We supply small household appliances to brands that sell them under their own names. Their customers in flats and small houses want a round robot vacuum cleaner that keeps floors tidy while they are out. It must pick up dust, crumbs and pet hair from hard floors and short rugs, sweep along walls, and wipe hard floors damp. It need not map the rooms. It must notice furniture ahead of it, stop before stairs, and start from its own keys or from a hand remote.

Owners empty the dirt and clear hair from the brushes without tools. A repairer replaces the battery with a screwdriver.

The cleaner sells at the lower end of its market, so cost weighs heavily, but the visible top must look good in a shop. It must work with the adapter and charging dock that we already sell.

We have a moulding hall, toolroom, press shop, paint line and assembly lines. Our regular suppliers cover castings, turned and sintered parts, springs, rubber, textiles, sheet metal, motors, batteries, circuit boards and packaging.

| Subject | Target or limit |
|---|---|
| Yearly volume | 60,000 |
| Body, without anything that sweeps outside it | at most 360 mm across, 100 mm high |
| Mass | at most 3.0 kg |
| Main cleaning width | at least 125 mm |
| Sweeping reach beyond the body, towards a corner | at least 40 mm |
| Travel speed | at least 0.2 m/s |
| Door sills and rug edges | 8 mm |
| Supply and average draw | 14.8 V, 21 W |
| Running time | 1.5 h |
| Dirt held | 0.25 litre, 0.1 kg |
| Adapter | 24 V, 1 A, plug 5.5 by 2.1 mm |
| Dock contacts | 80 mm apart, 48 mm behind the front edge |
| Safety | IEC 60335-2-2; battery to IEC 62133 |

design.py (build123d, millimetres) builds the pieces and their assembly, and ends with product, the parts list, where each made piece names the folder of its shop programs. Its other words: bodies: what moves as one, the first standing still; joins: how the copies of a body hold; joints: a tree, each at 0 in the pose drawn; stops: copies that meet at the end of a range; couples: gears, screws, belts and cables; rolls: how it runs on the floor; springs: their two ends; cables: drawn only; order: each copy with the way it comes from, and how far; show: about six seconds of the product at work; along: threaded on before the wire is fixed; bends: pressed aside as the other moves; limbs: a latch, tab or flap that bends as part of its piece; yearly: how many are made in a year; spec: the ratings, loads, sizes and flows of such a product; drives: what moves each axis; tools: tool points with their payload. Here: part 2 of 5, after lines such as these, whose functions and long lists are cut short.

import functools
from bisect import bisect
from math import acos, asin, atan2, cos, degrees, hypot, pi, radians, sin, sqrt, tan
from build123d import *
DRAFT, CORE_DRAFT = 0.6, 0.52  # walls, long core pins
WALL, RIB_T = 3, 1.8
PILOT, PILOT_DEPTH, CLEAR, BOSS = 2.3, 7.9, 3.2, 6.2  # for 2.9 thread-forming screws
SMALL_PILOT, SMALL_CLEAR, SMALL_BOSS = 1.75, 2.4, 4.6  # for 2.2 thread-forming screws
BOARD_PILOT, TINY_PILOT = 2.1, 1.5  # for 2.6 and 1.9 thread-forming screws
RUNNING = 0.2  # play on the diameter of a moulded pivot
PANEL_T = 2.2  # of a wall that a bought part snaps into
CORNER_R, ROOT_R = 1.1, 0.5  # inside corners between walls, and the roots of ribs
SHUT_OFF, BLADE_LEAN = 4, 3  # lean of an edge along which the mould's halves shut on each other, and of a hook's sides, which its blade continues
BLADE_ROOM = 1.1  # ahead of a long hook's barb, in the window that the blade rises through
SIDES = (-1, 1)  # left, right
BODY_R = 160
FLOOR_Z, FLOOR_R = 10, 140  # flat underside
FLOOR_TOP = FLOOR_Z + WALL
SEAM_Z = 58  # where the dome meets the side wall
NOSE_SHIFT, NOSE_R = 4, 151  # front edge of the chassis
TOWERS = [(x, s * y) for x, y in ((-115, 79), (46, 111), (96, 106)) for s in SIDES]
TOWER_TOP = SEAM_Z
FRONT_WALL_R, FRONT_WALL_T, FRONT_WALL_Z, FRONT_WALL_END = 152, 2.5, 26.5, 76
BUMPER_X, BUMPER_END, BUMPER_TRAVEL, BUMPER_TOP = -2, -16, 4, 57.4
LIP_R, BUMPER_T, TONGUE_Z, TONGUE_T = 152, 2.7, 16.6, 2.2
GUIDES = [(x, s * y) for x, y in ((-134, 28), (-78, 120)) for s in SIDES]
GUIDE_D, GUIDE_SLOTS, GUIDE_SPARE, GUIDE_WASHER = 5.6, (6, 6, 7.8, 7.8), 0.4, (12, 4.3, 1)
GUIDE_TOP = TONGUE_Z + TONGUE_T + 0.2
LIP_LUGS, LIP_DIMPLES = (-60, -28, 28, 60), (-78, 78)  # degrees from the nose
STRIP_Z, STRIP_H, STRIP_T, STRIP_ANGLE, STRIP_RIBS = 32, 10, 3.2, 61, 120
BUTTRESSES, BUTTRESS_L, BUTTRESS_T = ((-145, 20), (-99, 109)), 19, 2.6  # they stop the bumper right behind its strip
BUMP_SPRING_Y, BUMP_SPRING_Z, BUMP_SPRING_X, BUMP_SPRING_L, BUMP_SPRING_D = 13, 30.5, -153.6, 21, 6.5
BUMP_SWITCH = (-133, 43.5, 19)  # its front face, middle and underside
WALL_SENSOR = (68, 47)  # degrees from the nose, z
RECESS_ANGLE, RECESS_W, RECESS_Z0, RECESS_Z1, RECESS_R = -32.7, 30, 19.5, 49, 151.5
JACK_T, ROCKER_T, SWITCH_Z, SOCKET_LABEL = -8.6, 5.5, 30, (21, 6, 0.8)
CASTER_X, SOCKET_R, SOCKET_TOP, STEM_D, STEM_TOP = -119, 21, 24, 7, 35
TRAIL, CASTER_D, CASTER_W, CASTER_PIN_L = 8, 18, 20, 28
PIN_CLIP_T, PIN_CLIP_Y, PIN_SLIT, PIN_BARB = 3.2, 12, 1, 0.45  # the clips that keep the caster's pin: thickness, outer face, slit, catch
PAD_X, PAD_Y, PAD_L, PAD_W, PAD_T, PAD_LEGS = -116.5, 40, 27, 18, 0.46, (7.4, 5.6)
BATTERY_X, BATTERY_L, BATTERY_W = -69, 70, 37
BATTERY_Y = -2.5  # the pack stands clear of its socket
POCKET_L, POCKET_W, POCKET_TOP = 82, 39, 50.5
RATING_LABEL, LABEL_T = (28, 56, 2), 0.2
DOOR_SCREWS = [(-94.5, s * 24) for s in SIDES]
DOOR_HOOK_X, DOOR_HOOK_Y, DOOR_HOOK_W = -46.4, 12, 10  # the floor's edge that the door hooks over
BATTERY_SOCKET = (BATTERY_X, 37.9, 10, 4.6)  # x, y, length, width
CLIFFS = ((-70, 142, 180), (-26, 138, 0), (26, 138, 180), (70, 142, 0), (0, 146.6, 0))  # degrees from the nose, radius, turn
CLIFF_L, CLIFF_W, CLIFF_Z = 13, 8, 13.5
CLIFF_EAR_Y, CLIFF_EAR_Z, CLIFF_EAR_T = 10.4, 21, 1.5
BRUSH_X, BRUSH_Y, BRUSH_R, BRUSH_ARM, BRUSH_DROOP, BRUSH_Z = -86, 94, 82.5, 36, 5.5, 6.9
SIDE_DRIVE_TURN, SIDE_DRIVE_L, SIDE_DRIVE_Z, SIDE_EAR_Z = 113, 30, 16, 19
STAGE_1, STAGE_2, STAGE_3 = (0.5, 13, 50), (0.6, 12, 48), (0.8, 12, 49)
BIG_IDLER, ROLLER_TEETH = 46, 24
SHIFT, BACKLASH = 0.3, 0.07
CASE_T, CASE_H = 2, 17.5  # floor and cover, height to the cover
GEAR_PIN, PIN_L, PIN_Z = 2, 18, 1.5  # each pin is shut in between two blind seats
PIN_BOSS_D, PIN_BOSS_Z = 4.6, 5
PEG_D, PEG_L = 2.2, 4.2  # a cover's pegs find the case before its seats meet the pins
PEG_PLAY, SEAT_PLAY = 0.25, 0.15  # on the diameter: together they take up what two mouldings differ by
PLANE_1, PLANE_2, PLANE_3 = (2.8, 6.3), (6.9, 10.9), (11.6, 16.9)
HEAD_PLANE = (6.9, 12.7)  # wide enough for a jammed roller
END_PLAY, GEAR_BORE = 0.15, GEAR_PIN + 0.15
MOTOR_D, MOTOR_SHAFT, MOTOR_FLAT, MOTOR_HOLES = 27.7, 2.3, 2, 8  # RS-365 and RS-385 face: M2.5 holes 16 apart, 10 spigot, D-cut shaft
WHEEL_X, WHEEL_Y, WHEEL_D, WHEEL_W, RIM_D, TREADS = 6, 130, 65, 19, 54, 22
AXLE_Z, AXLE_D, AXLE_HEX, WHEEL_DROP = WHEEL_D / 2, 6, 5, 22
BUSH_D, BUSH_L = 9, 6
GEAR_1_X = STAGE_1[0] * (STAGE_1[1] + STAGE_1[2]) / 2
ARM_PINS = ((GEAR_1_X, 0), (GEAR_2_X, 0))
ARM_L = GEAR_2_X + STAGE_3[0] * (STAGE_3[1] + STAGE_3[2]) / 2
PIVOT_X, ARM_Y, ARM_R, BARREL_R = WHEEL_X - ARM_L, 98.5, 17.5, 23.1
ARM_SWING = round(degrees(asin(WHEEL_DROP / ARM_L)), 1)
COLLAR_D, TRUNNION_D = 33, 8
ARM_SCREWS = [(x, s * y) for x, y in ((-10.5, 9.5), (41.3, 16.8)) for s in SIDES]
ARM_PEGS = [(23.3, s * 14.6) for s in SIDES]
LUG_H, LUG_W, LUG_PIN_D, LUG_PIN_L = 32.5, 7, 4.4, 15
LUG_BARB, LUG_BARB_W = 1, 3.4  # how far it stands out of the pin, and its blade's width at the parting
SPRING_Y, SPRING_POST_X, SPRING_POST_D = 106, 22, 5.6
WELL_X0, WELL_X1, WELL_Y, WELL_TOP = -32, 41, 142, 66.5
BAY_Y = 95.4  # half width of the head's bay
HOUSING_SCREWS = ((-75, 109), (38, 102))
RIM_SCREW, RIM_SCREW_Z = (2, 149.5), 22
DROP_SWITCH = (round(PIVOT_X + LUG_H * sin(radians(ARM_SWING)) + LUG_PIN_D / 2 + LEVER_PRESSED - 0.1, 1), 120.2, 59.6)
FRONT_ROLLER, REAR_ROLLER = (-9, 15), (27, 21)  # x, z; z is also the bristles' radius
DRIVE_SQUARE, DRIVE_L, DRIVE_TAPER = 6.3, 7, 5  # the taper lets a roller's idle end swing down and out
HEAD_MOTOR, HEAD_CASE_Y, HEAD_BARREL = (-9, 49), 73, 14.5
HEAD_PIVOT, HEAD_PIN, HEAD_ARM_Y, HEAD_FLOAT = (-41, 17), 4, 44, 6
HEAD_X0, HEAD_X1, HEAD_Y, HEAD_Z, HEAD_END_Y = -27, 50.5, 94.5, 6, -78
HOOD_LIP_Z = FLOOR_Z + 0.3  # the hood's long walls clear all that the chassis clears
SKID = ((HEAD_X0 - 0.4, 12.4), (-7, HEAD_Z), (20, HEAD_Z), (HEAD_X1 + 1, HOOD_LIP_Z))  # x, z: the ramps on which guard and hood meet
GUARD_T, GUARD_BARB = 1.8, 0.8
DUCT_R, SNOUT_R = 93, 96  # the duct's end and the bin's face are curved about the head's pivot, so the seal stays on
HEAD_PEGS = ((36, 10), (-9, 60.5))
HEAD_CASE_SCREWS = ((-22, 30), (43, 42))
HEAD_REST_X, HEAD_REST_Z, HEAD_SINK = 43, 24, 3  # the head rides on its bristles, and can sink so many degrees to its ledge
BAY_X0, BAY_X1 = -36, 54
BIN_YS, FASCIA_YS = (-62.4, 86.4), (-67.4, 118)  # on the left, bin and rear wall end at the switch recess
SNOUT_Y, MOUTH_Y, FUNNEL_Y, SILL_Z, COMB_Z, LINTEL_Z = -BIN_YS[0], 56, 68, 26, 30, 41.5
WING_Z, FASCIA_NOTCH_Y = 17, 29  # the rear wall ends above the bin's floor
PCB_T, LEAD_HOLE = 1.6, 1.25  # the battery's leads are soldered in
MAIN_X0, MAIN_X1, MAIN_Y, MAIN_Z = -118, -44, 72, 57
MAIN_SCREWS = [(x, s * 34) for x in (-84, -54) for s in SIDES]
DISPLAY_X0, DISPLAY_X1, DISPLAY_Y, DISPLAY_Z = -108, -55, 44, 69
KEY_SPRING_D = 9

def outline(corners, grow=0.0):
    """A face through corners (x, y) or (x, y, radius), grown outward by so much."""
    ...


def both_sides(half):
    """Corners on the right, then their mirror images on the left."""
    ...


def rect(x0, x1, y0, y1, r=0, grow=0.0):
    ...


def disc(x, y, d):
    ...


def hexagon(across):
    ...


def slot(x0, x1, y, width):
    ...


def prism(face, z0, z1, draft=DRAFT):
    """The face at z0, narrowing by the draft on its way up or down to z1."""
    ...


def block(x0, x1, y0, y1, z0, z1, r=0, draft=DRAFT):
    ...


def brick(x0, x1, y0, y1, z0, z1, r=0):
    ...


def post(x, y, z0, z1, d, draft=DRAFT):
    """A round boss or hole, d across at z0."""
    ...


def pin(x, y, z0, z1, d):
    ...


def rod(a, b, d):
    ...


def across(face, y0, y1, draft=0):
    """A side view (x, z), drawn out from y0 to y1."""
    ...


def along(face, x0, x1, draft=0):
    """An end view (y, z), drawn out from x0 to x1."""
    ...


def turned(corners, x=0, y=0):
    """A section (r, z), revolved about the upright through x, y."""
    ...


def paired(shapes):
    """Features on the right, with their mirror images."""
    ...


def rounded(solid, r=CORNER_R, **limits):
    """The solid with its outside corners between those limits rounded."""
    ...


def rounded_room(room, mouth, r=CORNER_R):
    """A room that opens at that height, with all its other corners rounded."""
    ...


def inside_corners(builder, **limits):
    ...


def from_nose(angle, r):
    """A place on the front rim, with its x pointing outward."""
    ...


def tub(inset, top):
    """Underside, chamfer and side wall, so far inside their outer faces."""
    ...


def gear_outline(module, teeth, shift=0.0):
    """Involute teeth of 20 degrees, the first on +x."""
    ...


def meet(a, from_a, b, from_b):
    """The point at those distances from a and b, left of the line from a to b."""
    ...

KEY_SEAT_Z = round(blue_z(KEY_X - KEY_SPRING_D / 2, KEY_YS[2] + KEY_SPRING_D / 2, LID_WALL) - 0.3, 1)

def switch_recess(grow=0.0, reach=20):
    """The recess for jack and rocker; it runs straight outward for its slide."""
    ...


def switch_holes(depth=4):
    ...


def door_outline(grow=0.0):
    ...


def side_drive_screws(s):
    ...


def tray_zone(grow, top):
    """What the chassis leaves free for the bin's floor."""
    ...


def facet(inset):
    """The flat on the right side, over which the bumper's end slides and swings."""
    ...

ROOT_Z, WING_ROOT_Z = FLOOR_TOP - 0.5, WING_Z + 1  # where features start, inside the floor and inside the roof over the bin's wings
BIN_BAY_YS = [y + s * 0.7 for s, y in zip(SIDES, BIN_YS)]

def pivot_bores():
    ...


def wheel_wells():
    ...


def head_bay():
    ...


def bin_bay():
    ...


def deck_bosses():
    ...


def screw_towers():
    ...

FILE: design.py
def side_drive_seats():
    bosses = [post(x, y, ROOT_Z, SIDE_EAR_Z, BOSS) for x, y in side_drive_screws(1)] + [post(BRUSH_X, BRUSH_Y, ROOT_Z, SIDE_DRIVE_Z, 19)]
    holes = [pin(x, y, SIDE_EAR_Z, SIDE_EAR_Z - PILOT_DEPTH, PILOT) for x, y in side_drive_screws(1)]
    return paired(bosses), paired([*holes, post(BRUSH_X, BRUSH_Y, 8, SIDE_DRIVE_Z + 1, 14.6)])


SWITCH_L, SWITCH_W, SWITCH_H, SWITCH_HOLES = 12.8, 5.8, 6.5, (3.25, 4.6)  # subminiature microswitch; its holes, from the middle and from the top


def switch_mount(x, y, z):
    """A switch lies on its side and faces ahead: the peg in its inner hole, and the pilot hole under its outer one."""
    half, back = SWITCH_HOLES
    return pin(x + back, y - half, z - 1, z + 3, 1.85), pin(x + back, y + half, z, z - 4.8, TINY_PILOT)


def bumper_mounts():
    (x, y, z), seat = BUMP_SWITCH, BUMP_SPRING_X + BUMP_SPRING_L
    peg, pilot = switch_mount(*BUMP_SWITCH)
    right = [peg, *(block(x + 1.4, x + 6.9, y + s * 1.1, y + s * 5.4, ROOT_Z, z) for s in SIDES)]
    # Each spring bears on a wall between two cheeks
    right += [block(seat, seat + 2.2, BUMP_SPRING_Y - 5.2, BUMP_SPRING_Y + 5.2, SOCKET_TOP + 1, BUMP_SPRING_Z + 4.5)]
    right += [block(seat - 3, seat + 1, BUMP_SPRING_Y + s * 3.4, BUMP_SPRING_Y + s * 5.2, SOCKET_TOP + 1, BUMP_SPRING_Z + 3) for s in SIDES]
    right += [block(x, x + BUTTRESS_L, y - BUTTRESS_T / 2, y + BUTTRESS_T / 2, ROOT_Z, STRIP_Z + STRIP_H) for x, y in BUTTRESSES]
    guides = [post(x, y, 12, TONGUE_Z - 0.1, w + 3.5) for (x, y), w in zip(GUIDES, GUIDE_SLOTS)] + [pin(x, y, 12, GUIDE_TOP, GUIDE_D) for x, y in GUIDES]
    return paired(right) + guides, paired([pilot]) + [pin(x, y, GUIDE_TOP, 11.7, PILOT) for x, y in GUIDES]


def cliff_place(angle, r, turn):
    return from_nose(angle, r) * Rot(0, 0, turn)


def cliff_pockets(cliffs):
    seat = lambda grow: rect(-CLIFF_W / 2, CLIFF_W / 2, -CLIFF_L / 2, CLIFF_L / 2, grow=grow)
    places, r = [cliff_place(*cliff) for cliff in cliffs], SMALL_BOSS / 2 + 0.1
    walls = (prism(seat(1.8), 12, CLIFF_EAR_Z), block(-r, r, 4, CLIFF_EAR_Y + r, 12, CLIFF_EAR_Z, r - 0.2))
    cuts = (
        prism(seat(0.2), CLIFF_EAR_Z + 0.5, CLIFF_Z - 0.2), prism(seat(-1.2), 9, 14, 0),
        pin(0, CLIFF_EAR_Y, CLIFF_EAR_Z, CLIFF_EAR_Z - 5.6, SMALL_PILOT)
    )
    return [place * wall for place in places for wall in walls], [place * cut for place in places for cut in cuts]


def caster_socket():
    walls = [post(CASTER_X, 0, ROOT_Z, SOCKET_TOP + 2.3, 2 * SOCKET_R + 4.8), post(CASTER_X, 0, SOCKET_TOP, STEM_TOP, STEM_D + 4.6)]
    return walls, [rounded_room(post(CASTER_X, 0, 9, SOCKET_TOP, 2 * SOCKET_R + 0.3), 9), post(CASTER_X, 0, SOCKET_TOP - 1, STEM_TOP + 1, STEM_D + 0.25)]


def pad_slots():
    half = PAD_LEGS[1] / 2 + 0.1
    return [], paired([
        brick(PAD_X - half, PAD_X + half, PAD_Y + s * (PAD_L / 2 - 1.5), PAD_Y + s * (PAD_L / 2 + 0.1), 9, FLOOR_TOP + 0.5) for s in SIDES
    ])


def battery_pocket():
    room = lambda grow, r: rect(BATTERY_X - POCKET_W / 2 - grow, BATTERY_X + POCKET_W / 2 + grow, -POCKET_L / 2 - grow, POCKET_L / 2 + grow, r)
    walls = [prism(room(2.3, 3), ROOT_Z, POCKET_TOP + PANEL_T), prism(door_outline(2), ROOT_Z, 14.3, 0)]
    walls += [post(x, y, 14, 19.5, BOSS) for x, y in DOOR_SCREWS]
    cuts = [
        rounded_room(prism(room(0, 0), 9, POCKET_TOP), 9), prism(door_outline(0.25), 9, FLOOR_Z + 2, 0)
    ] + [pin(x, y, 11, 18.4, BOARD_PILOT) for x, y in DOOR_SCREWS]
    # Windows for the door's hooks, and the cut-out for the pack's socket
    x, y, length, width = BATTERY_SOCKET
    y0, y1 = (DOOR_HOOK_Y + s * (DOOR_HOOK_W / 2 + 0.4) for s in SIDES)
    cuts += paired([block(DOOR_HOOK_X - 4, DOOR_HOOK_X, y0, y1, 9, 16.5), block(DOOR_HOOK_X - 1, DOOR_HOOK_X + 3, y0, y1, 16, FLOOR_TOP)])
    return walls, [*cuts, prism(rect(x - length / 2, x + length / 2, y - width / 2, y + width / 2, grow=0.1), POCKET_TOP - 1, POCKET_TOP + 3, 0)]


def board_posts():
    posts = [block(-107.8, -105.2, 37, 47, ROOT_Z, MAIN_Z), block(-79, -69, 50.2, 52.8, ROOT_Z, MAIN_Z)]
    webs = [block(-106.5, -89.5, 38, 39.8, ROOT_Z, 30), block(-75, -73.2, POCKET_L / 2 + 1, 51.5, ROOT_Z, 40)]
    bosses = [post(x, y, POCKET_TOP + 1, MAIN_Z, BOSS) for x, y in MAIN_SCREWS]
    return paired(posts + webs) + bosses, [pin(x, y, MAIN_Z, MAIN_Z - 5.9, BOARD_PILOT) for x, y in MAIN_SCREWS]


def rear_ribs():
    half, top = RIB_T / 2, 50
    crosswise = lambda x, y0, y1, z: block(x - half, x + half, y0, y1, z, top)
    lengthwise = lambda y, x0, x1, z: block(x0, x1, y - half, y + half, z, top)
    ribs = [crosswise(48.8, 114, BODY_R, 12), crosswise(82, 103, 145, 12) - tray_zone(1, WING_ROOT_Z)]
    ribs += [lengthwise(TOWERS[5][1], 100, 130, WING_ROOT_Z), lengthwise(TOWERS[3][1], 49.5, 82, 12)]
    inboard = [crosswise(82, y + s, s * 112, WING_ROOT_Z) for s, y in zip(SIDES, BIN_BAY_YS)]
    return [*paired(ribs), *inboard, crosswise(98, -74, -102, WING_ROOT_Z), lengthwise(-86, BAY_X1 + 1, 82, WING_ROOT_Z)], []


def switch_box():
    half, top = RECESS_W / 2 + 2.4, RECESS_Z1 + 2.4
    box = Rot(0, 0, RECESS_ANGLE) * block(RECESS_R - PANEL_T, BODY_R + 2, -half, half, WING_ROOT_Z, top)
    # Two blocks tie it to the bay's wall and to the side wall's end
    ties = [block(132.6, 140, FASCIA_YS[0] - 1, BIN_BAY_YS[0] - 1, WING_ROOT_Z, top), block(137, 143, FASCIA_YS[0] - 3, FASCIA_YS[0], WING_ROOT_Z, top)]
    return [box, *ties], [switch_recess(), *switch_holes()]


def make_chassis():
    features = [
        wheel_wells(), head_bay(), bin_bay(), deck_bosses(), screw_towers(), side_drive_seats(), bumper_mounts(), cliff_pockets(CLIFFS[:4]),
        caster_socket(), pad_slots(), battery_pocket(), board_posts(), rear_ribs(), switch_box()
    ]
    shaped = lambda inset, top: tub(inset, top).cut(*paired([facet(inset)]), tray_zone(inset, WING_Z + inset))
    with BuildPart() as chassis:
        add(shaped(0, SEAM_Z))
        add(rounded_room(shaped(WALL, 70), 70), mode=Mode.SUBTRACT)
        # The bumper takes the wall's place in front; the nose is notched for its lugs
        nose_floor = post(NOSE_SHIFT, 0, 0, 70, 2 * NOSE_R + 0.2) - tub(WALL, 71)
        add(block(-200, BUMPER_END - 1.6, -200, 200, 62, 5) - nose_floor, mode=Mode.SUBTRACT)
        add([Pos(BUMPER_X + BUMPER_TRAVEL, 0) * from_nose(a, LIP_R + 1) * pin(0, 0, 5, 20, 11) for a in LIP_LUGS], mode=Mode.SUBTRACT)
        # Features near the rim end inside the outer wall
        within = shaped(0.7, 70)
        near_rim = lambda s: hypot(*tuple(s.center())[:2]) > 100 or s.bounding_box().max.X > BAY_X1
        add([s & within if near_rim(s) else s for solids, _ in features for s in solids])
        # The middle cliff sensor's pocket stands out of the nose, 35 ahead of where the caster touches
        nose_walls, nose_cuts = cliff_pockets(CLIFFS[4:])
        add(nose_walls)
        # A low mound round each side brush
        mound = turned([(14, FLOOR_Z + 1), (14, FLOOR_Z - 1), (16, FLOOR_Z - 1), (23, FLOOR_Z), (23, FLOOR_Z + 1)], BRUSH_X, BRUSH_Y)
        add(paired([mound & pin(0, 0, 0, 20, 2 * FLOOR_R - 1)]))
        add([cut for _, cuts in features for cut in cuts] + nose_cuts, mode=Mode.SUBTRACT)
        # The roots of the walls and ribs over the bin's wings, and of the long ones on the floor
        fillet(inside_corners(chassis, y=(-TOWERS[5][1] - 0.5, BODY_R), z=WING_Z + WALL), ROOT_R)
        fillet([edge for edge in inside_corners(chassis, z=FLOOR_TOP) if edge.length > 28], ROOT_R)
    return chassis.part


def make_front_wall():
    """It shuts the nose behind the bumper, and hangs on the front towers."""
    r, t, top = FRONT_WALL_R, FRONT_WALL_T, TOWER_TOP
    with BuildPart() as wall:
        section = outline([(r - 0.3, FRONT_WALL_Z), (r, top), (r - 9, top), (r - 9, top - t), (r - t - 0.6, top - t), (r - t - 0.3, FRONT_WALL_Z)])
        revolve(Pos(NOSE_SHIFT, 0) * Rot(0, 0, 180 - FRONT_WALL_END) * (Plane.XZ * section), Axis((NOSE_SHIFT, 0, 0), (0, 0, 1)), 2 * FRONT_WALL_END)
        add(block(-170, NOSE_SHIFT - r * cos(radians(FRONT_WALL_END - 2)), -170, 170, top + 1, 20), mode=Mode.INTERSECT)
        add([pin(x, y, top - t, top, 12) for x, y in TOWERS[:2]])
        # Openings for the bumper's springs and stops
        (_, near), (x, far), z = *BUTTRESSES, STRIP_Z + STRIP_H + 3
        cuts = [block(-160, -135, -near - 3, near + 3, 20, z), *paired([block(x - 15, x + 15, far - 3.5, far + 3.5, 20, z)])]
        cuts += [pin(x, y, 50, 60, CLEAR) for x, y in TOWERS[:2]]
        add(cuts + [from_nose(WALL_SENSOR[0], r) * block(-10, 10, -10, 8, 20, WALL_SENSOR[1] + 6)], mode=Mode.SUBTRACT)
    return wall.part


def make_socket_label():
    with BuildPart() as label:
        with BuildSketch():
            RectangleRounded(*SOCKET_LABEL)
        extrude(amount=LABEL_T)
    return label.part


DOOR_RIB_Y, DOOR_RIB_T, DOOR_RIB_TOP = BATTERY_L / 2 + 0.5, 1.6, FLOOR_Z + 8


def make_battery_door():
    with BuildPart() as door:
        extrude(Pos(0, 0, FLOOR_Z) * door_outline(), amount=2)
        # Ribs that locate the pack, and the hooks that carry the rear edge
        add([
            block(
                BATTERY_X - POCKET_W / 2 + 2, BATTERY_X + POCKET_W / 2 - 2, BATTERY_Y + s * DOOR_RIB_Y,
                BATTERY_Y + s * (DOOR_RIB_Y + DOOR_RIB_T), FLOOR_Z + 1.5, DOOR_RIB_TOP
            )
            for s in SIDES
        ])
        fillet(inside_corners(door, z=FLOOR_Z + 2), ROOT_R)
        x, z, half = DOOR_HOOK_X, FLOOR_TOP + 0.15, DOOR_HOOK_W / 2
        hook = outline([
            (x - 2.6, FLOOR_Z), (x - 0.4, FLOOR_Z), (x - 0.3, z), (x + 2, z), (x + 1.6, z + 1.6), (x - 2, z + 1.6), (x - 2.6, FLOOR_Z + 2)
        ])
        add(paired([across(hook, DOOR_HOOK_Y - half, DOOR_HOOK_Y + half)]))
        add([pin(x, y, 9, 13, CLEAR) for x, y in DOOR_SCREWS] + [pin(x, y, 9, FLOOR_Z + 0.8, 6) for x, y in DOOR_SCREWS], mode=Mode.SUBTRACT)
        # Finger notch, and the seat of the rating label
        add([
            pin(BATTERY_X - POCKET_W / 2 - 7, 0, 9, FLOOR_Z + 1, 17), brick(BATTERY_X - 15.5, BATTERY_X + 13.5, -28.5, 28.5, 9, FLOOR_Z + 0.3, 2)
        ], mode=Mode.SUBTRACT)
    return door.part


def make_rating_label():
    with BuildPart() as label:
        with BuildSketch():
            RectangleRounded(*RATING_LABEL)
        extrude(amount=LABEL_T)
    return label.part


def staple(length, width, thickness, leg, leg_width):
    """A flat contact on z = 0 with a leg bent up at each end of y."""
    bend, half = 2 * thickness, length / 2
    outside = outline([(-half, 0, bend + thickness), (half, 0, bend + thickness), (half, leg), (-half, leg)])
    inside = outline([
        (-half + thickness, thickness, bend), (half - thickness, thickness, bend), (half - thickness, leg + 1), (-half + thickness, leg + 1)
    ])
    flat = half - bend - thickness
    return [
        along(outside, -leg_width / 2, leg_width / 2) - along(inside, -leg_width, leg_width),
        brick(-width / 2, width / 2, -flat + 0.3, flat - 0.3, 0, thickness, 1.5)
    ]


def clinched(length, width, thickness, leg, leg_width, wall):
    """The staple as it is set: its legs pass through the wall and are folded inward on its far face."""
    bend, half, top = 2 * thickness, length / 2, 2 * thickness + wall
    tab = leg - (wall - thickness) - pi / 2 * (bend + thickness / 2)
    outside, inside = rect(-half, half, 0, top, bend + thickness), rect(thickness - half, half - thickness, thickness, top - thickness, bend)
    gap = rect(bend + thickness + tab - half, half - bend - thickness - tab, wall, top + 1)
    return [along((outside - inside - gap).face(), -leg_width / 2, leg_width / 2), staple(length, width, thickness, leg, leg_width)[1]]


def make_charging_pad():
    with BuildPart() as pad:
        add(clinched(PAD_L, PAD_W, PAD_T, *PAD_LEGS, WALL))
    return pad.part


# ---- Gears. In a gear case, z runs from the motor's face to the cover.


def spur(module, teeth, shift, z0, z1):
    return prism(gear_outline(module, teeth, shift), z0, z1, 0)


def web_pockets(inner, outer, z0, z1, depth):
    """The rings that thin a wheel to its web, from both faces."""
    return [turned([(inner, z), (outer, z), (outer - 0.2, z + way * depth), (inner + 0.2, z + way * depth)]) for z, way in ((z0, 1), (z1, -1))]


HUB_Z = PIN_BOSS_Z + END_PLAY  # a gear rests on its pin's boss
GATE_R = 3.3  # a gear's gate lies outside that boss, where its vestige runs free


def gate_rib(beyond, root):
    """It stands beside the hub, takes the gate, and reaches so far beyond it."""
    return block(1.6, GATE_R + beyond, -0.8, 0.8, root, HUB_Z, 0.5)


def gear_bore():
    """It is chamfered where it meets the pin."""
    return [pin(0, 0, 0, CASE_H, GEAR_BORE), post(0, 0, HUB_Z, HUB_Z + 0.5, GEAR_BORE + 0.8, 45)]


PINION_Z, PINION_L, PINION_PLAY = 2.5, 4.2, 0.04  # the shaft's flat drives it, and retaining compound keeps it against the flat's end


def d_section(play):
    return (disc(0, 0, MOTOR_SHAFT + play) - rect(MOTOR_FLAT - MOTOR_SHAFT / 2 + play / 2, 3, -3, 3)).face()


def make_motor_pinion():
    with BuildPart() as pinion:
        extrude(gear_outline(STAGE_1[0], STAGE_1[1], SHIFT), amount=PINION_L)
        extrude(d_section(PINION_PLAY), amount=PINION_L, dir=(0, 0, 1), mode=Mode.SUBTRACT)
    return pinion.part


def make_first_gear():
    with BuildPart() as gear:
        add([spur(STAGE_1[0], STAGE_1[2], -SHIFT, *PLANE_1), spur(*STAGE_2[:2], SHIFT, PLANE_1[1], HEAD_PLANE[1])])
        add(post(0, 0, HEAD_PLANE[1], CASE_H - END_PLAY, 4.6))
        add([*gear_bore(), post(0, 0, CASE_T, HUB_Z, PIN_BOSS_D + 0.7), *web_pockets(4.6, 9.8, *PLANE_1, 0.9)], mode=Mode.SUBTRACT)
    return gear.part


def make_second_gear():
    with BuildPart() as gear:
        add([spur(STAGE_2[0], STAGE_2[2], -SHIFT, *PLANE_2), spur(*STAGE_3[:2], SHIFT, PLANE_2[1], CASE_H - END_PLAY)])
        add([post(0, 0, PLANE_2[0], HUB_Z, 5.4), gate_rib(1, PLANE_2[0])])
        add([*gear_bore(), *web_pockets(6, 11.4, *PLANE_2, 1)], mode=Mode.SUBTRACT)
    return gear.part


SHOULDER_D, SHOULDER_Z, SHOULDER_T = 8.4, CASE_T + BUSH_L + END_PLAY, 1.2  # the gear is pressed up to the axle's shoulder
SEAT_D, SEAT_Z = 6.6, (SHOULDER_Z + SHOULDER_T, CASE_H - END_PLAY)  # the axle's knurled seat


def make_axle_gear():
    with BuildPart() as gear:
        add(spur(STAGE_3[0], STAGE_3[2], -SHIFT, *PLANE_3))
        add([post(0, 0, PLANE_3[0], SEAT_Z[0], 11.5), post(0, 0, PLANE_3[0], SEAT_Z[1], 11.5)])
        add([pin(0, 0, 0, CASE_H, SEAT_D - 0.08), post(0, 0, SEAT_Z[0], SEAT_Z[0] + 0.5, SEAT_D + 0.6, 45)], mode=Mode.SUBTRACT)
        add(web_pockets(6, 16, *PLANE_3, 1.5), mode=Mode.SUBTRACT)
    return gear.part


def idler(teeth, pockets, rib):
    with BuildPart() as gear:
        add(spur(STAGE_2[0], teeth, 0, *HEAD_PLANE))
        add([post(0, 0, HEAD_PLANE[0], HUB_Z, 5), post(0, 0, HEAD_PLANE[1], CASE_H - END_PLAY, 5)])
        add([*gear_bore(), *web_pockets(*pockets, *HEAD_PLANE, 2)], mode=Mode.SUBTRACT)
        add(gate_rib(rib, HEAD_PLANE[0] + 2.5))
    return gear.part


def make_large_idler():
    return idler(BIG_IDLER, (3, 11), 0.8)  # its rib clears the first gear's wheel


def make_small_idler():
    return idler(ROLLER_TEETH, (2.9, 4.9), 2.2)


ROLLER_HUB_D, ROLLER_JOURNAL = 8.4, 7


def drive_square(play):
    half = (DRIVE_SQUARE + play) / 2
    return rect(-half, half, -half, half, 1)


def make_roller_gear():
    z0, z1 = HEAD_PLANE
    with BuildPart() as gear:
        add(spur(STAGE_2[0], ROLLER_TEETH, 0, z0, z1))
        add([post(0, 0, z0, CASE_T + END_PLAY, ROLLER_HUB_D + 1.6), post(0, 0, CASE_T + END_PLAY, -0.3, ROLLER_HUB_D - RUNNING)])
        add(prism(drive_square(0), -0.3, -0.3 - DRIVE_L, DRIVE_TAPER))
        add([post(0, 0, z1, CASE_H - END_PLAY, ROLLER_JOURNAL + 1.8), post(0, 0, CASE_H - END_PLAY, CASE_H + CASE_T, ROLLER_JOURNAL - RUNNING)])
        add([post(0, 0, CASE_H + CASE_T, 1, 4.6), post(0, 0, -0.3 - DRIVE_L, 1, 2.8)], mode=Mode.SUBTRACT)
    return gear.part


# ---- Wheel modules. An arm's origin is its pivot, x runs to the axle and z outboard.


def arm_place(s):
    return Plane((PIVOT_X, s * ARM_Y, AXLE_Z), (1, 0, 0), (0, s, 0)).location


def arm_body(inset, z0, z1, draft=DRAFT):
    return [prism(slot(0, ARM_L, 0, 2 * (ARM_R - inset)), z0, z1, draft), post(ARM_L, 0, z0, z1, 2 * (BARREL_R - inset), draft)]


def bush_seat(mouth, floor):
    """It grips in its inner half; the outer half leads the bush in."""
    middle = (mouth + floor) / 2
    return [pin(ARM_L, 0, middle, floor, BUSH_D - 0.08), post(ARM_L, 0, mouth, middle, BUSH_D + 0.14, 2)]


def cover_screw_holes(points):
    return [post(x, y, CASE_H, CASE_H - 8.2, SMALL_PILOT + 0.08) for x, y in points]


def case_bosses(pins, pegs):
    """The bosses that hold a gear case's pins upright and take its cover's pegs, and their holes."""
    bosses = [post(x, y, 1, PIN_BOSS_Z, PIN_BOSS_D) for x, y in pins] + [post(x, y, 1, CASE_H, PIN_BOSS_D + 0.2) for x, y in pegs]
    return bosses, [pin(x, y, PIN_Z, PIN_BOSS_Z, GEAR_PIN - 0.03) for x, y in pins] + [post(x, y, CASE_H, CASE_H - 7, PEG_D + PEG_PLAY) for x, y in pegs]


def cover_bosses(pins, pegs):
    """A cover's pointed pegs and the caps over its pins, and the caps' coned seats."""
    r, tip, seat, end = PEG_D / 2, CASE_H - PEG_L, (GEAR_PIN + SEAT_PLAY) / 2, PIN_Z + PIN_L + 0.1
    bosses = [turned([(0, tip), (0.5, tip), (r - 0.03, tip + 1.2), (r, CASE_H), (0, CASE_H)], x, y) for x, y in pegs]
    bosses += [post(x, y, CASE_H + CASE_T, end + 1, PIN_BOSS_D) for x, y in pins]
    return bosses, [turned([(0, CASE_H), (seat + 0.6, CASE_H), (seat, CASE_H + 0.6), (seat, end), (0, end)], x, y) for x, y in pins]


LUG_BARB_Z = SPRING_Y - ARM_Y + 0.5  # just beyond the spring's wire


def lug_blade(top, inset=0.0):
    """The leaning steel that rises through a notch in the left arm's lug, and forms the barb on its pin."""
    half = LUG_BARB_W / 2 - inset
    return block(-LUG_W / 2 - 0.3, 2, LUG_H - half, LUG_H + half, 0, top, draft=BLADE_LEAN)

def make_left_gear_arm():
    bosses, seats = case_bosses(ARM_PINS, ARM_PEGS)
    with BuildPart() as arm:
        add(arm_body(0, 0, CASE_H))
        add([rounded(room, z=CASE_T) for room in arm_body(CASE_T, CASE_H, CASE_T)], mode=Mode.SUBTRACT)
        # Screw bosses, the bush's seat, the collar round the motor and the spring's lug
        add([post(x, y, 0, CASE_H, SMALL_BOSS + 0.5) for x, y in ARM_SCREWS] + [post(ARM_L, 0, 1, CASE_T + BUSH_L, BUSH_D + 4.2)] + bosses)
        fillet(inside_corners(arm, y=(-BUSH_D, BUSH_D), z=CASE_T), ROOT_R)
        add(post(0, 0, 0, -3.8, COLLAR_D) - rounded(post(0, 0, -3.8, 0, MOTOR_D + 0.6), z=0))
        add([brick(-LUG_W / 2, LUG_W / 2, ARM_R - 1.5, LUG_H + 3.5, 0, 3, 2), post(0, LUG_H, 3, LUG_PIN_L, LUG_PIN_D)])
        # The barb that keeps the spring's hook on the pin, and clear of the drop switch's lever
        tip, flat, z = -LUG_PIN_D / 2 - LUG_BARB, 0.6 - LUG_PIN_D / 2, LUG_BARB_Z
        barb = outline([(0, z), (tip, z), (tip + 0.1, z + 1), (flat, z + 5), (0, z + 5)])
        add(across(barb, LUG_H - 3, LUG_H + 3) & lug_blade(LUG_PIN_L))
        holes = [pin(0, 0, 0, CASE_T, 10.1), *bush_seat(CASE_T + BUSH_L, CASE_T)] + [pin(0, s * MOTOR_HOLES, 0, CASE_T, 2.7) for s in SIDES]
        holes += seats + cover_screw_holes(ARM_SCREWS) + [lug_blade(z) & block(-LUG_W, flat, 0, 2 * LUG_H, 0, z)]
        add(holes, mode=Mode.SUBTRACT)
    return arm.part


def make_right_gear_arm():
    left = make_left_gear_arm()
    with BuildPart() as arm:
        add(left)
        mirror(about=Plane.XZ, mode=Mode.REPLACE)
    return arm.part


def make_gear_arm_cover():
    top, (bosses, seats) = CASE_H + CASE_T, cover_bosses(ARM_PINS, ARM_PEGS)
    with BuildPart() as cover:
        add(arm_body(0.2, CASE_H, top, 0) + [pin(x, y, CASE_H, top, SMALL_BOSS + 0.4) for x, y in ARM_SCREWS] + bosses)
        add([post(0, 0, top, top + 2.7, TRUNNION_D + 3), post(0, 0, top, top + 7, TRUNNION_D + 0.05), post(ARM_L, 0, top, top + 6, BUSH_D + 4.2)])
        holes = [post(0, 0, CASE_H, top + 5, 4.4), *bush_seat(CASE_H, CASE_H + BUSH_L), pin(ARM_L, 0, CASE_H, top + 6, AXLE_D + 0.6)]
        holes += seats + [pin(x, y, CASE_H, top, SMALL_CLEAR) for x, y in ARM_SCREWS]
        add(holes, mode=Mode.SUBTRACT)
    return cover.part


def make_axle_bush():
    with BuildPart() as bush:
        Cylinder(BUSH_D / 2, BUSH_L, align=(Align.CENTER, Align.CENTER, Align.MIN))
        Hole(AXLE_D / 2)
    return bush.part


AXLE_ENDS, HEX_Z = (CASE_T + 0.5, 35), 26
JOURNAL_D = AXLE_D - 0.05


def axle_profile(stock=0.0):
    """Its section (r, z), with a lead-in at each end, on the seat and on the outer journal; the journals have so much stock to grind."""
    (z0, z1), r, corner = AXLE_ENDS, JOURNAL_D / 2 + stock, AXLE_HEX / sqrt(3) + 0.01
    return [
        (0, z0), (r - 0.5, z0), (r, z0 + 0.5), (r, SHOULDER_Z), (SHOULDER_D / 2, SHOULDER_Z), (SHOULDER_D / 2, SEAT_Z[0]), (SEAT_D / 2, SEAT_Z[0]),
        (SEAT_D / 2, SEAT_Z[1] - 1), (r, SEAT_Z[1]), (r, HEX_Z - 1), (corner, HEX_Z), (corner, z1 - 0.5), (corner - 0.5, z1), (0, z1)
    ]


def make_axle():
    with BuildPart() as axle:
        revolve(Plane.XZ * outline(axle_profile()), Axis.Z)
        add(pin(0, 0, HEX_Z, AXLE_ENDS[1], SEAT_D) - prism(hexagon(AXLE_HEX), HEX_Z, AXLE_ENDS[1], 0), mode=Mode.SUBTRACT)
        add([pin(0, 0, AXLE_ENDS[1], AXLE_ENDS[1] - 6.5, 2.5), pin(0, 0, AXLE_ENDS[1], AXLE_ENDS[1] - 8, 2.05)], mode=Mode.SUBTRACT)
    return axle.part


WHEEL_Z, HUB_FACE = WHEEL_Y - ARM_Y, 38
TYRE_BEAD, TYRE_GRIP = 0.4, 0.1  # a ring on the rim bites into the tyre, which is hardly stretched and so keeps its size
TYRE_KEYS, TYRE_KEY_W, TYRE_KEY_H = [360 * (k + 0.5) / 11 for k in range(11)], 2, 0.9  # they drive the tyre


def make_wheel_hub():
    z0, z1, r = WHEEL_Z - WHEEL_W / 2, WHEEL_Z + WHEEL_W / 2, RIM_D / 2
    web = HUB_FACE - 2.4
    with BuildPart() as hub:
        revolve(
            Plane.XZ * outline([
                (1.35, AXLE_ENDS[1]), (5.4, AXLE_ENDS[1]), (5.4, web), (r - 2.4, web, CORNER_R), (r - 2.1, z0), (r - 0.15, z0), (r, web - 0.4),
                (r + TYRE_BEAD, web + 1), (r + TYRE_BEAD - 0.02, web + 2.4), (r, web + 3.2), (r - 0.05, z1), (r - 2.2, z1), (r - 2.4, HUB_FACE, CORNER_R),
                (1.35, HUB_FACE)
            ]),
            Axis.Z
        )
        add(post(0, 0, web, HEX_Z + 0.1, 11))
        fillet(inside_corners(hub, z=web), CORNER_R)
        add([Rot(0, 0, a) * block(r - 1, r + TYRE_KEY_H, -TYRE_KEY_W / 2, TYRE_KEY_W / 2, web + 1, z) for a in TYRE_KEYS for z in (z0, z1)])
        # Spokes
        add([Rot(0, 0, 60 * k) * block(8, r - 1.5, -0.8, 0.8, web + 0.5, WHEEL_Z - 4) for k in range(6)])
        add([Rot(0, 0, 60 * k) * block(5, r - 1.5, -0.8, 0.8, web + 0.5, z1 - 0.8) for k in range(6)])
        add([prism(hexagon(AXLE_HEX + 0.18), HEX_Z, AXLE_ENDS[1]), pin(0, 0, HEX_Z, HUB_FACE, 2.7)], mode=Mode.SUBTRACT)
    return hub.part


def make_tyre():
    r, pitch = WHEEL_D / 2, 360 / TREADS
    with BuildPart() as tyre:
        with BuildSketch(Plane.XY.offset(WHEEL_Z)):
            Circle(r)
            with PolarLocations(r, TREADS):
                Rectangle(4.6, 4.2, mode=Mode.SUBTRACT)
            Circle(RIM_D / 2 - TYRE_GRIP, mode=Mode.SUBTRACT)
        row = extrude(amount=WHEEL_W / 2)
        # The second row of blocks stands half a pitch on
        add(Pos(0, 0, -WHEEL_W / 2) * Rot(0, 0, pitch / 2) * row)
        with BuildSketch(Plane.XY.offset(WHEEL_Z)):
            with PolarLocations(RIM_D / 2, len(TYRE_KEYS), TYRE_KEYS[0]):
                Rectangle(2 * TYRE_KEY_H, TYRE_KEY_W)
        extrude(amount=WHEEL_W / 2, both=True, mode=Mode.SUBTRACT)
    return tyre.part


ROOF_Z = AXLE_Z + BARREL_R  # the arm folds up against this
ROOF_TOP = ROOF_Z + 2.2
ROOF_X = PIVOT_X + (LUG_W / 2 + (ROOF_TOP - AXLE_Z) * sin(radians(ARM_SWING))) / cos(radians(ARM_SWING))  # and drops until its lug meets this edge
SPRING_Z = AXLE_Z + LUG_H


def make_right_wheel_housing():
    def arch(grow, y0, y1):
        z0 = AXLE_Z - (grow == 0)
        view = outline([
            (WELL_X0 - grow - 0.2, z0), (WELL_X1 + grow + 0.2, z0), (WELL_X1 + grow - 0.4, WELL_TOP + grow, 33 + grow),
            (WELL_X0 - grow + 0.4, WELL_TOP + grow, 33 + grow)
        ])
        return across(view, y0 - 1, y1 + 1) & block(-60, 60, y0, y1, z0, 75)

    def tunnel(grow, y0, y1):
        z0 = AXLE_Z - (grow == 0)
        view = outline([(-60, z0), (33 + grow, z0), (32.6 + grow, ROOF_Z + grow, 20 + grow), (-60, ROOF_Z + grow)])
        return across(view, y0 - 1, y1 + 1) & block(ROOF_X - 0.27 - 12 * (grow == 0), 60, y0, y1, z0, 75)

    cap = outline([(PIVOT_X - 22, AXLE_Z), (-30, AXLE_Z), (-30, ROOF_TOP), (PIVOT_X - 21.5, ROOF_TOP, 10)])
    (front_x, front_y), (rear_x, rear_y) = HOUSING_SCREWS
    with BuildPart() as housing:
        add([arch(2.2, 117.4, WELL_Y + 2.3), tunnel(2.2, BAY_Y, 120)])
        fillet(inside_corners(housing, y=(117, 118)), CORNER_R)
        # Caps over the pivot's two saddles, and the screw lugs
        add([
            across(cap, BAY_Y - 1, ARM_Y) & block(-90, 0, BAY_Y, ARM_Y - 0.2, AXLE_Z, 60), block(PIVOT_X - 9, -30, 121, 123.8, AXLE_Z, AXLE_Z + 8.5)
        ])
        add([
            brick(front_x - 4, PIVOT_X - ARM_R - 1, 106.2, front_y + 4, AXLE_Z, AXLE_Z + 2.4, 1),
            brick(front_x - 4, PIVOT_X - ARM_R - 1, BAY_Y, 109, AXLE_Z, AXLE_Z + 2.4, 1),
            brick(33.5, rear_x + 4, ARM_Y - 0.3, rear_y + 4, AXLE_Z, AXLE_Z + 2.4, 1)
        ])
        add([
            post(*RIM_SCREW, AXLE_Z, RIM_SCREW_Z, BOSS + 0.2), post(*RIM_SCREW, AXLE_Z, AXLE_Z + 2.4, BOSS + 0.2),
            block(RIM_SCREW[0] - 1.1, RIM_SCREW[0] + 1.1, WELL_Y + 1, RIM_SCREW[1] + 1, AXLE_Z, AXLE_Z + 14)
        ])
        # The spring's post and the drop switch's seat
        (x, y, z), (peg, pilot) = DROP_SWITCH, switch_mount(*DROP_SWITCH)
        add([post(SPRING_POST_X, SPRING_Y, 46, SPRING_Z + 5.5, SPRING_POST_D), block(x + 2, x + 7.3, y - 5.4, y + 5.9, AXLE_Z, z), peg])
        cuts = [rounded_room(arch(0, 119.6, WELL_Y), AXLE_Z - 1), rounded(tunnel(0, ARM_Y - 1, 120.6), 0.8, x=(ROOF_X - 13, 60), y=(90, 100)), pilot]
        cuts += pivot_bores()
        cuts += [pin(x, y, AXLE_Z, AXLE_Z + 3, CLEAR) for x, y in HOUSING_SCREWS] + [pin(*RIM_SCREW, RIM_SCREW_Z, AXLE_Z + 0.5, PILOT)]
        add(cuts, mode=Mode.SUBTRACT)
    return housing.part


def make_left_wheel_housing():
    right = make_right_wheel_housing()
    with BuildPart() as housing:
        add(right)
        mirror(about=Plane.XZ, mode=Mode.REPLACE)
    return housing.part


def coil(outer, wire, length):
    with BuildPart() as spring:
        Cylinder(outer / 2, length, align=(Align.CENTER, Align.CENTER, Align.MIN))
        Hole(outer / 2 - wire)
    return spring.part


SPRING_X0 = PIVOT_X + LUG_PIN_D / 2
WHEEL_SPRING = (8, 0.8, round(SPRING_POST_X - SPRING_POST_D / 2 + 0.15 - SPRING_X0, 2))  # outside, wire, fitted length
BUMPER_SPRING = (BUMP_SPRING_D, 0.45, BUMP_SPRING_L)
CATCH_SPRING = (7, 0.55, 12.2)
KEY_SPRING = (KEY_SPRING_D, 0.55, round(KEY_SEAT_Z - DISPLAY_Z - PCB_T, 1))


def make_wheel_spring():
    return coil(*WHEEL_SPRING)


def make_bumper_spring():
    return coil(*BUMPER_SPRING)


def make_catch_spring():
    return coil(*CATCH_SPRING)


def make_touch_spring():
    return coil(*KEY_SPRING)


# ---- Caster and side brushes


def caster_pocket(grow=0.0):
    half, r = CASTER_W / 2 + 0.4, CASTER_D / 2 + 0.6
    return outline(both_sides([(TRAIL - r, 5, 6), (TRAIL - r + 2.3, half, 1), (TRAIL + r - 2.3, half, 1), (TRAIL + r, 5, 6)]), grow)


def caster_pin_seat():
    """It is open below, and bears the pin on its crown and sides."""
    z, r, half = CASTER_D / 2, (GEAR_PIN + SEAT_PLAY) / 2, CASTER_PIN_L / 2 + 0.2
    view = outline([(TRAIL + u, h, *corner) for h, u, *corner in both_sides([(3, 1.8), (z - 0.8, r), (z + GEAR_PIN / 2 - 0.02, r, r - 0.02)])])
    return across(view, -20, 20) & block(0, 20, -half - 0.07, half + 0.07, 3, z + GEAR_PIN)


PIN_BARB_X, PIN_BARB_Z = TRAIL - GEAR_PIN / 2 + PIN_BARB, CASTER_D / 2 - sqrt(PIN_BARB * (GEAR_PIN - PIN_BARB))  # its crest, just under the pin
PIN_CLIP_X = PIN_BARB_X + 0.1 - PIN_SLIT  # the face that carries the barb


def pin_clip_slits(z):
    """They free a clip in the right wall of the roller's pocket, from the parting up or down to z. The clip hangs from the roof."""
    back = PIN_CLIP_X - PIN_CLIP_T
    room = block(back - PIN_SLIT, PIN_CLIP_X + PIN_SLIT, 0, PIN_CLIP_Y + PIN_SLIT, FLOOR_Z, z, draft=-DRAFT)
    return (room - block(back, PIN_CLIP_X, -5, PIN_CLIP_Y, FLOOR_Z, z)) & block(-10, 20, CASTER_W / 2 + 0.2, 30, FLOOR_Z, z, draft=-BLADE_LEAN)


def pin_blade(bottom, inset=0.0):
    """The leaning steel that comes down through the right clip's slit, and forms its barb."""
    return block(PIN_CLIP_X - 0.4, PIN_CLIP_X + PIN_SLIT, CASTER_W / 2 + 0.4 + inset, PIN_CLIP_Y - 0.05 - inset, FLOOR_Z, bottom, draft=BLADE_LEAN)


def pin_barb():
    """It is ramped both ways: roller and pin snap in, and are pulled out to clear hair."""
    x, z = PIN_CLIP_X - 0.2, PIN_BARB_Z
    return across(outline([(x, z + 0.75), (PIN_BARB_X, z), (PIN_BARB_X - 0.03, z - 0.3), (x, z - 1.3)]), 0, PIN_CLIP_Y) & pin_blade(3)


def make_caster_swivel():
    r, roof = SOCKET_R - 0.7, CASTER_D + 1.2
    with BuildPart() as swivel:
        revolve(Plane.XZ * outline([(0, 4.2), (9, 4.2, 36), (r, FLOOR_Z), (r - 0.15, roof + 2), (0, roof + 2)]), Axis.Z)
        # Cored from above, round the roller's pocket
        bowl = turned([(0, 6.4), (8.6, 6.4, 34), (r - 2.2, FLOOR_Z + 1.2, CORNER_R), (r - 2, 24), (0, 24)])
        cheeks = [block(TRAIL + 2, 30, -30, 30, 4, 25), block(TRAIL - 3, 30, -30, 30, 4, CASTER_D / 2 + 2.8)]
        add(bowl.cut(prism(caster_pocket(2), 4, 25), post(0, 0, 4, 25, 11), *cheeks), mode=Mode.SUBTRACT)
        add([post(0, 0, roof + 1, SOCKET_TOP, 10.5), post(0, 0, SOCKET_TOP, STEM_TOP + 0.2, STEM_D + 0.05)])
        add([rounded(prism(caster_pocket(), 3, roof), 0.8, z=roof), caster_pin_seat(), pin(0, 0, STEM_TOP + 1, roof + 1.8, PILOT)], mode=Mode.SUBTRACT)
        # A springy clip at each end of the pin
        add(paired([pin_clip_slits(z) for z in (3, SOCKET_TOP)]), mode=Mode.SUBTRACT)
        add(paired([pin_barb()]))
    return swivel.part


def make_caster_roller():
    r, half = CASTER_D / 2, CASTER_W / 2
    with BuildPart() as roller:
        with BuildSketch(Plane.XZ):
            with BuildLine():
                ThreePointArc((r - 2.3, -half), (r, 0), (r - 2.3, half))
                Polyline((r - 2.3, half), (1.2, half), ((GEAR_PIN + RUNNING) / 2, 0), (1.2, -half), (r - 2.3, -half))
            make_face()
        revolve(axis=Axis.Z)
        add(web_pockets(2.7, 5.4, -half, half, half - 1), mode=Mode.SUBTRACT)
    return roller.part


def brush_arm_place(k):
    return Rot(0, 0, 120 * k) * Pos(0, 0, BRUSH_Z) * Rot(0, BRUSH_DROOP, 0)


TUFT_D, TUFT_ROOT = 2.6, 26
BRUSH_SEAT_Z = 7.2  # end of the drive's shaft


def make_side_brush_hub():
    with BuildPart() as hub:
        revolve(
            Plane.XZ * outline([(0, 3.4), (7, 3.4, 9), (12, 6.3), (11.9, 8.8), (5.4, 8.8), (5.2, SIDE_DRIVE_Z - 1), (0, SIDE_DRIVE_Z - 1)]), Axis.Z
        )
        arm = Rot(0, 90, 0) * turned([(0, 8), (2.8, 8), (2.2, BRUSH_ARM - 0.8), (1.6, BRUSH_ARM), (0, BRUSH_ARM)])
        add([brush_arm_place(k) * arm for k in range(3)])
        # The socket is 0.08 undersized on average, and grips the drive's hexagon; a vent lets air in as the hub is pulled off
        cuts = [prism(hexagon(AXLE_HEX + 0.02), SIDE_DRIVE_Z, BRUSH_SEAT_Z), pin(0, 0, 3, 9, 1.5)]
        add(cuts + [brush_arm_place(k) * rod((TUFT_ROOT, 0, 0), (BRUSH_ARM + 1, 0, 0), TUFT_D) for k in range(3)], mode=Mode.SUBTRACT)
    return hub.part


def make_bristle_tuft():
    """Its arm aims 1 mm under the floor, which bends the bristles up as drawn."""
    start = BRUSH_ARM + 2
    lift = BRUSH_R * tan(radians(BRUSH_DROOP)) - (BRUSH_Z - 0.9) / cos(radians(BRUSH_DROOP))
    with BuildPart() as tuft:
        add(rod((TUFT_ROOT, 0, 0), (start + 2, 0, 0), TUFT_D))
        for k in range(-3, 4):
            z = 0.3 - 0.6 * (k % 2)
            add(rod((start, 0.2 * k, z), (BRUSH_R - abs(k) * 0.5, 1.25 * k, z + lift), 1.15))
    return tuft.part


# ---- Roller head

GEAR_PLACE = Plane((0, HEAD_CASE_Y, 0), (1, 0, 0), (0, 1, 0)).location  # x stays, y runs down
LARGE_IDLER = tuple(Vector(*REAR_ROLLER) + Vector(STAGE_2[0] * (BIG_IDLER + ROLLER_TEETH) / 2, 0).rotate(Axis.Z, 130))[:2]
SMALL_IDLER = meet(LARGE_IDLER, STAGE_2[0] * (BIG_IDLER + ROLLER_TEETH) / 2, FRONT_ROLLER, STAGE_2[0] * ROLLER_TEETH)
HEAD_GEAR = meet(LARGE_IDLER, STAGE_2[0] * ((BIG_IDLER + STAGE_2[1]) / 2 + SHIFT), HEAD_MOTOR, GEAR_1_X)
HEAD_MOTOR_TURN = degrees(atan2(HEAD_MOTOR[1] - HEAD_GEAR[1], HEAD_GEAR[0] - HEAD_MOTOR[0]))
HOOD_VIEW = ((HEAD_X0 - 0.4, HEAD_Z), (HEAD_X1 + 1, HEAD_Z), (HEAD_X1 + 0.4, 54.5, 23.8), (HEAD_X0, 27.9, 17.8))
END_BLOCK, END_TOP, ROLLER_BUSH_D, HAIR_SEAL = (-23, 46), 29.5, 10, (15, 8.4, 1)
GUARD_LATCH_Y, GUARD_LATCH_W, GUARD_LATCH_T = -86.4, 9.2, 2.3


def in_gear_case(point, z=0, turn=0):
    return GEAR_PLACE * Pos(point[0], -point[1], z) * Rot(0, 0, turn)


def hood_screw_holes(y1=HEAD_CASE_Y):
    return [rod((x, HEAD_CASE_Y - 9, z), (x, y1, z), PILOT) for x, z in HEAD_CASE_SCREWS]


def skid_z(x):
    (x0, z0), (x1, z1) = next((pair for pair in zip(SKID, SKID[1:]) if x < pair[1][0]), SKID[-2:])
    return z0 + (z1 - z0) * (x - x0) / (x1 - x0)


def under_skid(drop, y0, y1):
    """All that lies more than so far under the skid."""
    return across(outline([(-40, -5), *((x, skid_z(x) - drop) for x in (-40, SKID[1][0], SKID[2][0], 60)), (60, -5)]), y0, y1)


def guard_latch():
    """It hangs from the end block, with a square barb under the guard's tail; a thumb pushes its ribbed foot back."""
    x, z, half = END_BLOCK[1] + 0.2, skid_z(END_BLOCK[1]) - GUARD_T - 0.15, GUARD_LATCH_W / 2
    tip, back = END_BLOCK[1] - GUARD_BARB, x + GUARD_LATCH_T
    view = outline([
        (x + 0.24, END_TOP), (x, z), (tip, z), (tip, z - 0.5), (x + 0.6, z - 2.2), (x + 1.6, z - 2.2), (x + 2.4, z - 1.7), (x + 3.2, z - 2.2),
        (x + 4, z - 1.7), (x + 4.8, z - 2.2), (x + 5.3, z - 2.2), (x + 5.3, z - 0.3), (back, z - 0.3), (back - 0.24, END_TOP)
    ])
    return across(view, -100, -70) & block(30, 60, GUARD_LATCH_Y - half, GUARD_LATCH_Y + half, END_TOP, 0)


def make_roller_hood():
    (px, pz), (x0, x1) = HEAD_PIVOT, END_BLOCK
    funnel = both_sides([(REAR_ROLLER[0], FUNNEL_Y), (px + DUCT_R - 5.5, MOUTH_Y), (60, MOUTH_Y)])
    with BuildPart() as hood:
        add(across(outline(HOOD_VIEW), -90, 80) & block(-40, 60, HEAD_END_Y - 2.3, 90, HEAD_Z, 60))
        # The duct to the bin, the end block, and the bosses for the gear case
        add(prism(outline(funnel, 2.5), HEAD_Z, LINTEL_Z + 2.5) & rod((px, -90, pz), (px, 90, pz), 2 * DUCT_R))
        add(block(x0, x1 + 0.2 + GUARD_LATCH_T, -HEAD_Y, HEAD_END_Y - 0.6, HEAD_Z, END_TOP))
        fillet(inside_corners(hood, z=END_TOP), CORNER_R)
        add([
            across(
                outline([(x - 3.2, z - 12), (x + 3.2, z - 12), (x + 3, z + 3, 2.9), (x - 3, z + 3, 2.9)]), 80, HEAD_CASE_Y - 9.4
            ) & block(-40, 60, HEAD_CASE_Y - 10.6, 90, 15, 60)
            for x, z in HEAD_CASE_SCREWS
        ])
        add(brick(-40, 60, HEAD_CASE_Y, 95, 0, 60), mode=Mode.SUBTRACT)
        # Pivot arms, and the lug that stops it on the ledge
        arm = [
            across(
                outline([
                    (px - 3, pz - 3, 2.9), (HEAD_X0 - 0.8, pz - 3), (HEAD_X0 - 0.6, HEAD_Z), (HEAD_X0 + 1, HEAD_Z), (HEAD_X0 + 1, pz + 3),
                    (px - 3, pz + 3, 2.9)
                ]),
                HEAD_ARM_Y - 3, HEAD_ARM_Y + 3
            ) & block(-50, 0, HEAD_ARM_Y - 2.1, HEAD_ARM_Y + 2.1, HEAD_Z, pz + 4),
            rod((px, HEAD_ARM_Y - 6, pz), (px, HEAD_ARM_Y + 6, pz), HEAD_PIN)
        ]
        lug = outline([
            (1 - HEAD_Y, HEAD_Z), (-0.1 - HEAD_Y, HEAD_Z), (-0.3 - HEAD_Y, HEAD_REST_Z), (1.1 - ARM_Y, HEAD_REST_Z), (1.1 - ARM_Y, HEAD_REST_Z + 2.2),
            (1 - HEAD_Y, HEAD_REST_Z + 2.2)
        ])
        add([*paired(arm), along(lug, HEAD_REST_X - 2.5, HEAD_REST_X + 2.5)])
        inside = outline([(x, z - 3 * (z == HEAD_Z), *r) for x, z, *r in HOOD_VIEW], -2.1)
        cuts = [
            rounded(across(inside, -90, 80) & block(-40, 60, HEAD_END_Y, 90, HEAD_Z - 1, 60), y=(-80, -70)),
            prism(outline(funnel, 0.3), HEAD_Z - 1, LINTEL_Z), under_skid(0, -100, HEAD_END_Y + 0.4), brick(-40, 60, HEAD_END_Y, 100, 0, HOOD_LIP_Z)
        ]
        cuts += [rounded_room(block(x0 + 2, 60, -HEAD_Y + 2, HEAD_END_Y - 2.3, HEAD_Z - 1, END_TOP - 2), HEAD_Z - 1), *hood_screw_holes()]
        # The window over the latch's barb
        cuts += [brick(x1 - 2.8, x1 + 0.44, GUARD_LATCH_Y - GUARD_LATCH_W / 2 - 0.2, GUARD_LATCH_Y + GUARD_LATCH_W / 2 + 0.2, END_TOP - 3, END_TOP + 1)]
        half = ROLLER_BUSH_D / 2 + 0.05
        cuts += [
            across(
                outline([(x - half - 0.3, 0), (x + half + 0.3, 0), (x + half, z + half, half - 0.03), (x - half, z + half, half - 0.03)]),
                HEAD_END_Y + 1, HEAD_END_Y - 3
            )
            for x, z in (FRONT_ROLLER, REAR_ROLLER)
        ]
        add(cuts, mode=Mode.SUBTRACT)
        add(guard_latch())
    return hood.part


# Across the lip: how far outside the duct, and how far off its end. The lip leans outward, so suction presses it on the bin.
SEAL_BACK, SEAL_FACE, SEAL_FOOT_Z = ((2, -0.55), (6, 3.85)), ((0, -0.6), (0.1, 0.6), (2.3, 1.2), (4.8, 3.9)), 12.5


def make_head_seal():
    """A thin lip up both sides of the duct and over its top, drawn 0.25 into the bin's face."""
    (x, z), lintel = HEAD_PIVOT, asin((LINTEL_Z - HEAD_PIVOT[1]) / DUCT_R)
    start, pivot = degrees(asin((SEAL_FOOT_Z - z) / DUCT_R)), Axis((x, 0, z), (0, -1, 0))

    def inside(edge, lead):
        sides = Pos(x, 0, z) * outline(both_sides([(DUCT_R + r, MOUTH_Y + u) for u, r in edge]))
        top = [(x + (DUCT_R + r) * cos(lintel + u / DUCT_R), z + (DUCT_R + r) * sin(lintel + u / DUCT_R)) for u, r in edge]
        below_top = across(outline([(40, top[0][1]), *top, (60, top[-1][1]), (60, 0), (40, 0)]), -70, 70)
        return Solid.revolve(sides.rotate(pivot, start - lead), 30, pivot) & below_top

    with BuildPart() as seal:
        add(inside(SEAL_BACK, 0))
        add(rod((x, -70, z), (x, 70, z), 2 * SNOUT_R + 0.5), mode=Mode.INTERSECT)
        add([rod((x, -70, z), (x, 70, z), 2 * DUCT_R), inside(SEAL_FACE, 1)], mode=Mode.SUBTRACT)
    return seal.part


GUARD_HOOK = (0.25 + GUARD_BARB, END_TOP + 0.2, 8.5)  # how far its barb reaches over the end block, the barb's height, and its root's


def make_roller_guard():
    (x0, x1), y0, y1, half = END_BLOCK, -HEAD_Y, HEAD_END_Y - 0.2, GUARD_LATCH_W / 2
    with BuildPart() as guard:
        add(under_skid(0, y0 - 1, y1 + 1) & brick(x0 - 3.6, x1, y0, y1, 0, 20, 1.5))
        # Two ribs that stiffen and locate it, two that hold the bushes up, and the hook with its square barb
        add([block(x0 + 4, x1 - 4, y, y + 1.9, 3, 17) for y in (y0 + 2.1, y0 + 7.2)])
        add([block(x - 4.6, x + 4.6, y1 - 1.9, y1, 3, z - ROLLER_BUSH_D / 2 - 0.03) for x, z in (FRONT_ROLLER, REAR_ROLLER)])
        tip, z, root = GUARD_HOOK
        hook = [(-2.3, 3), (-0.15, 3), (0.15, z), (tip, z), (tip, z + 0.6), (-0.3, z + 3.6), (-1.3, z + 3.6)]
        add(across(outline([(x0 + u, h) for u, h in hook]), -100, -70) & block(-40, 0, GUARD_LATCH_Y - half, GUARD_LATCH_Y + half, root, 40, draft=BLADE_LEAN))
        add(brick(x0 - 0.1, x0 + tip + BLADE_ROOM, GUARD_LATCH_Y - half - 0.3, GUARD_LATCH_Y + half + 0.3, 0, skid_z(x0) + 0.5), mode=Mode.SUBTRACT)
        add(under_skid(GUARD_T, y0 - 1, y1 + 1), mode=Mode.SUBTRACT)
        # The ribs' roots are rounded where the hood's wall does not sit
        roots = inside_corners(guard, x=(x0 + 3, x1 - 3), y=(y0 + 3.5, y0 + 10))
        fillet([edge for edge in roots if edge.length > 5], ROOT_R)
        # The ribbed grip
        ribs = [x1 - 3.8 - 3.4 * k for k in range(5)]
        add([brick(x - 0.75, x + 0.75, y0 + 1.5, y1 - 3, skid_z(x) - GUARD_T - 0.7, skid_z(x) - 1) for x in ribs])
    return guard.part


def head_case_body(inset, z0, z1, draft=DRAFT):
    """Its underside is a skid, with a ramp at each end."""
    corners = [(HEAD_X0, 11, 3), (HEAD_X0 + 16, 4.6, 6), (HEAD_X1 - 22, 4.6, 10), (HEAD_X1, 11, 3), (HEAD_X1, 47, 7), (22, 55.3, 12), (HEAD_X0, 48, 5)]
    return [
        prism(outline([(x, -z, r) for x, z, r in corners], -inset), z0, z1, draft),
        post(HEAD_MOTOR[0], -HEAD_MOTOR[1], z0, z1, 2 * (HEAD_BARREL - inset), draft)
    ]


def head_motor_screws():
    return [tuple((Pos(HEAD_MOTOR[0], -HEAD_MOTOR[1]) * Rot(0, 0, HEAD_MOTOR_TURN) * Pos(0, s * MOTOR_HOLES)).position)[:2] for s in SIDES]


HEAD_PINS_AND_PEGS = [[(x, -z) for x, z in points] for points in ((HEAD_GEAR, LARGE_IDLER, SMALL_IDLER), HEAD_PEGS)]
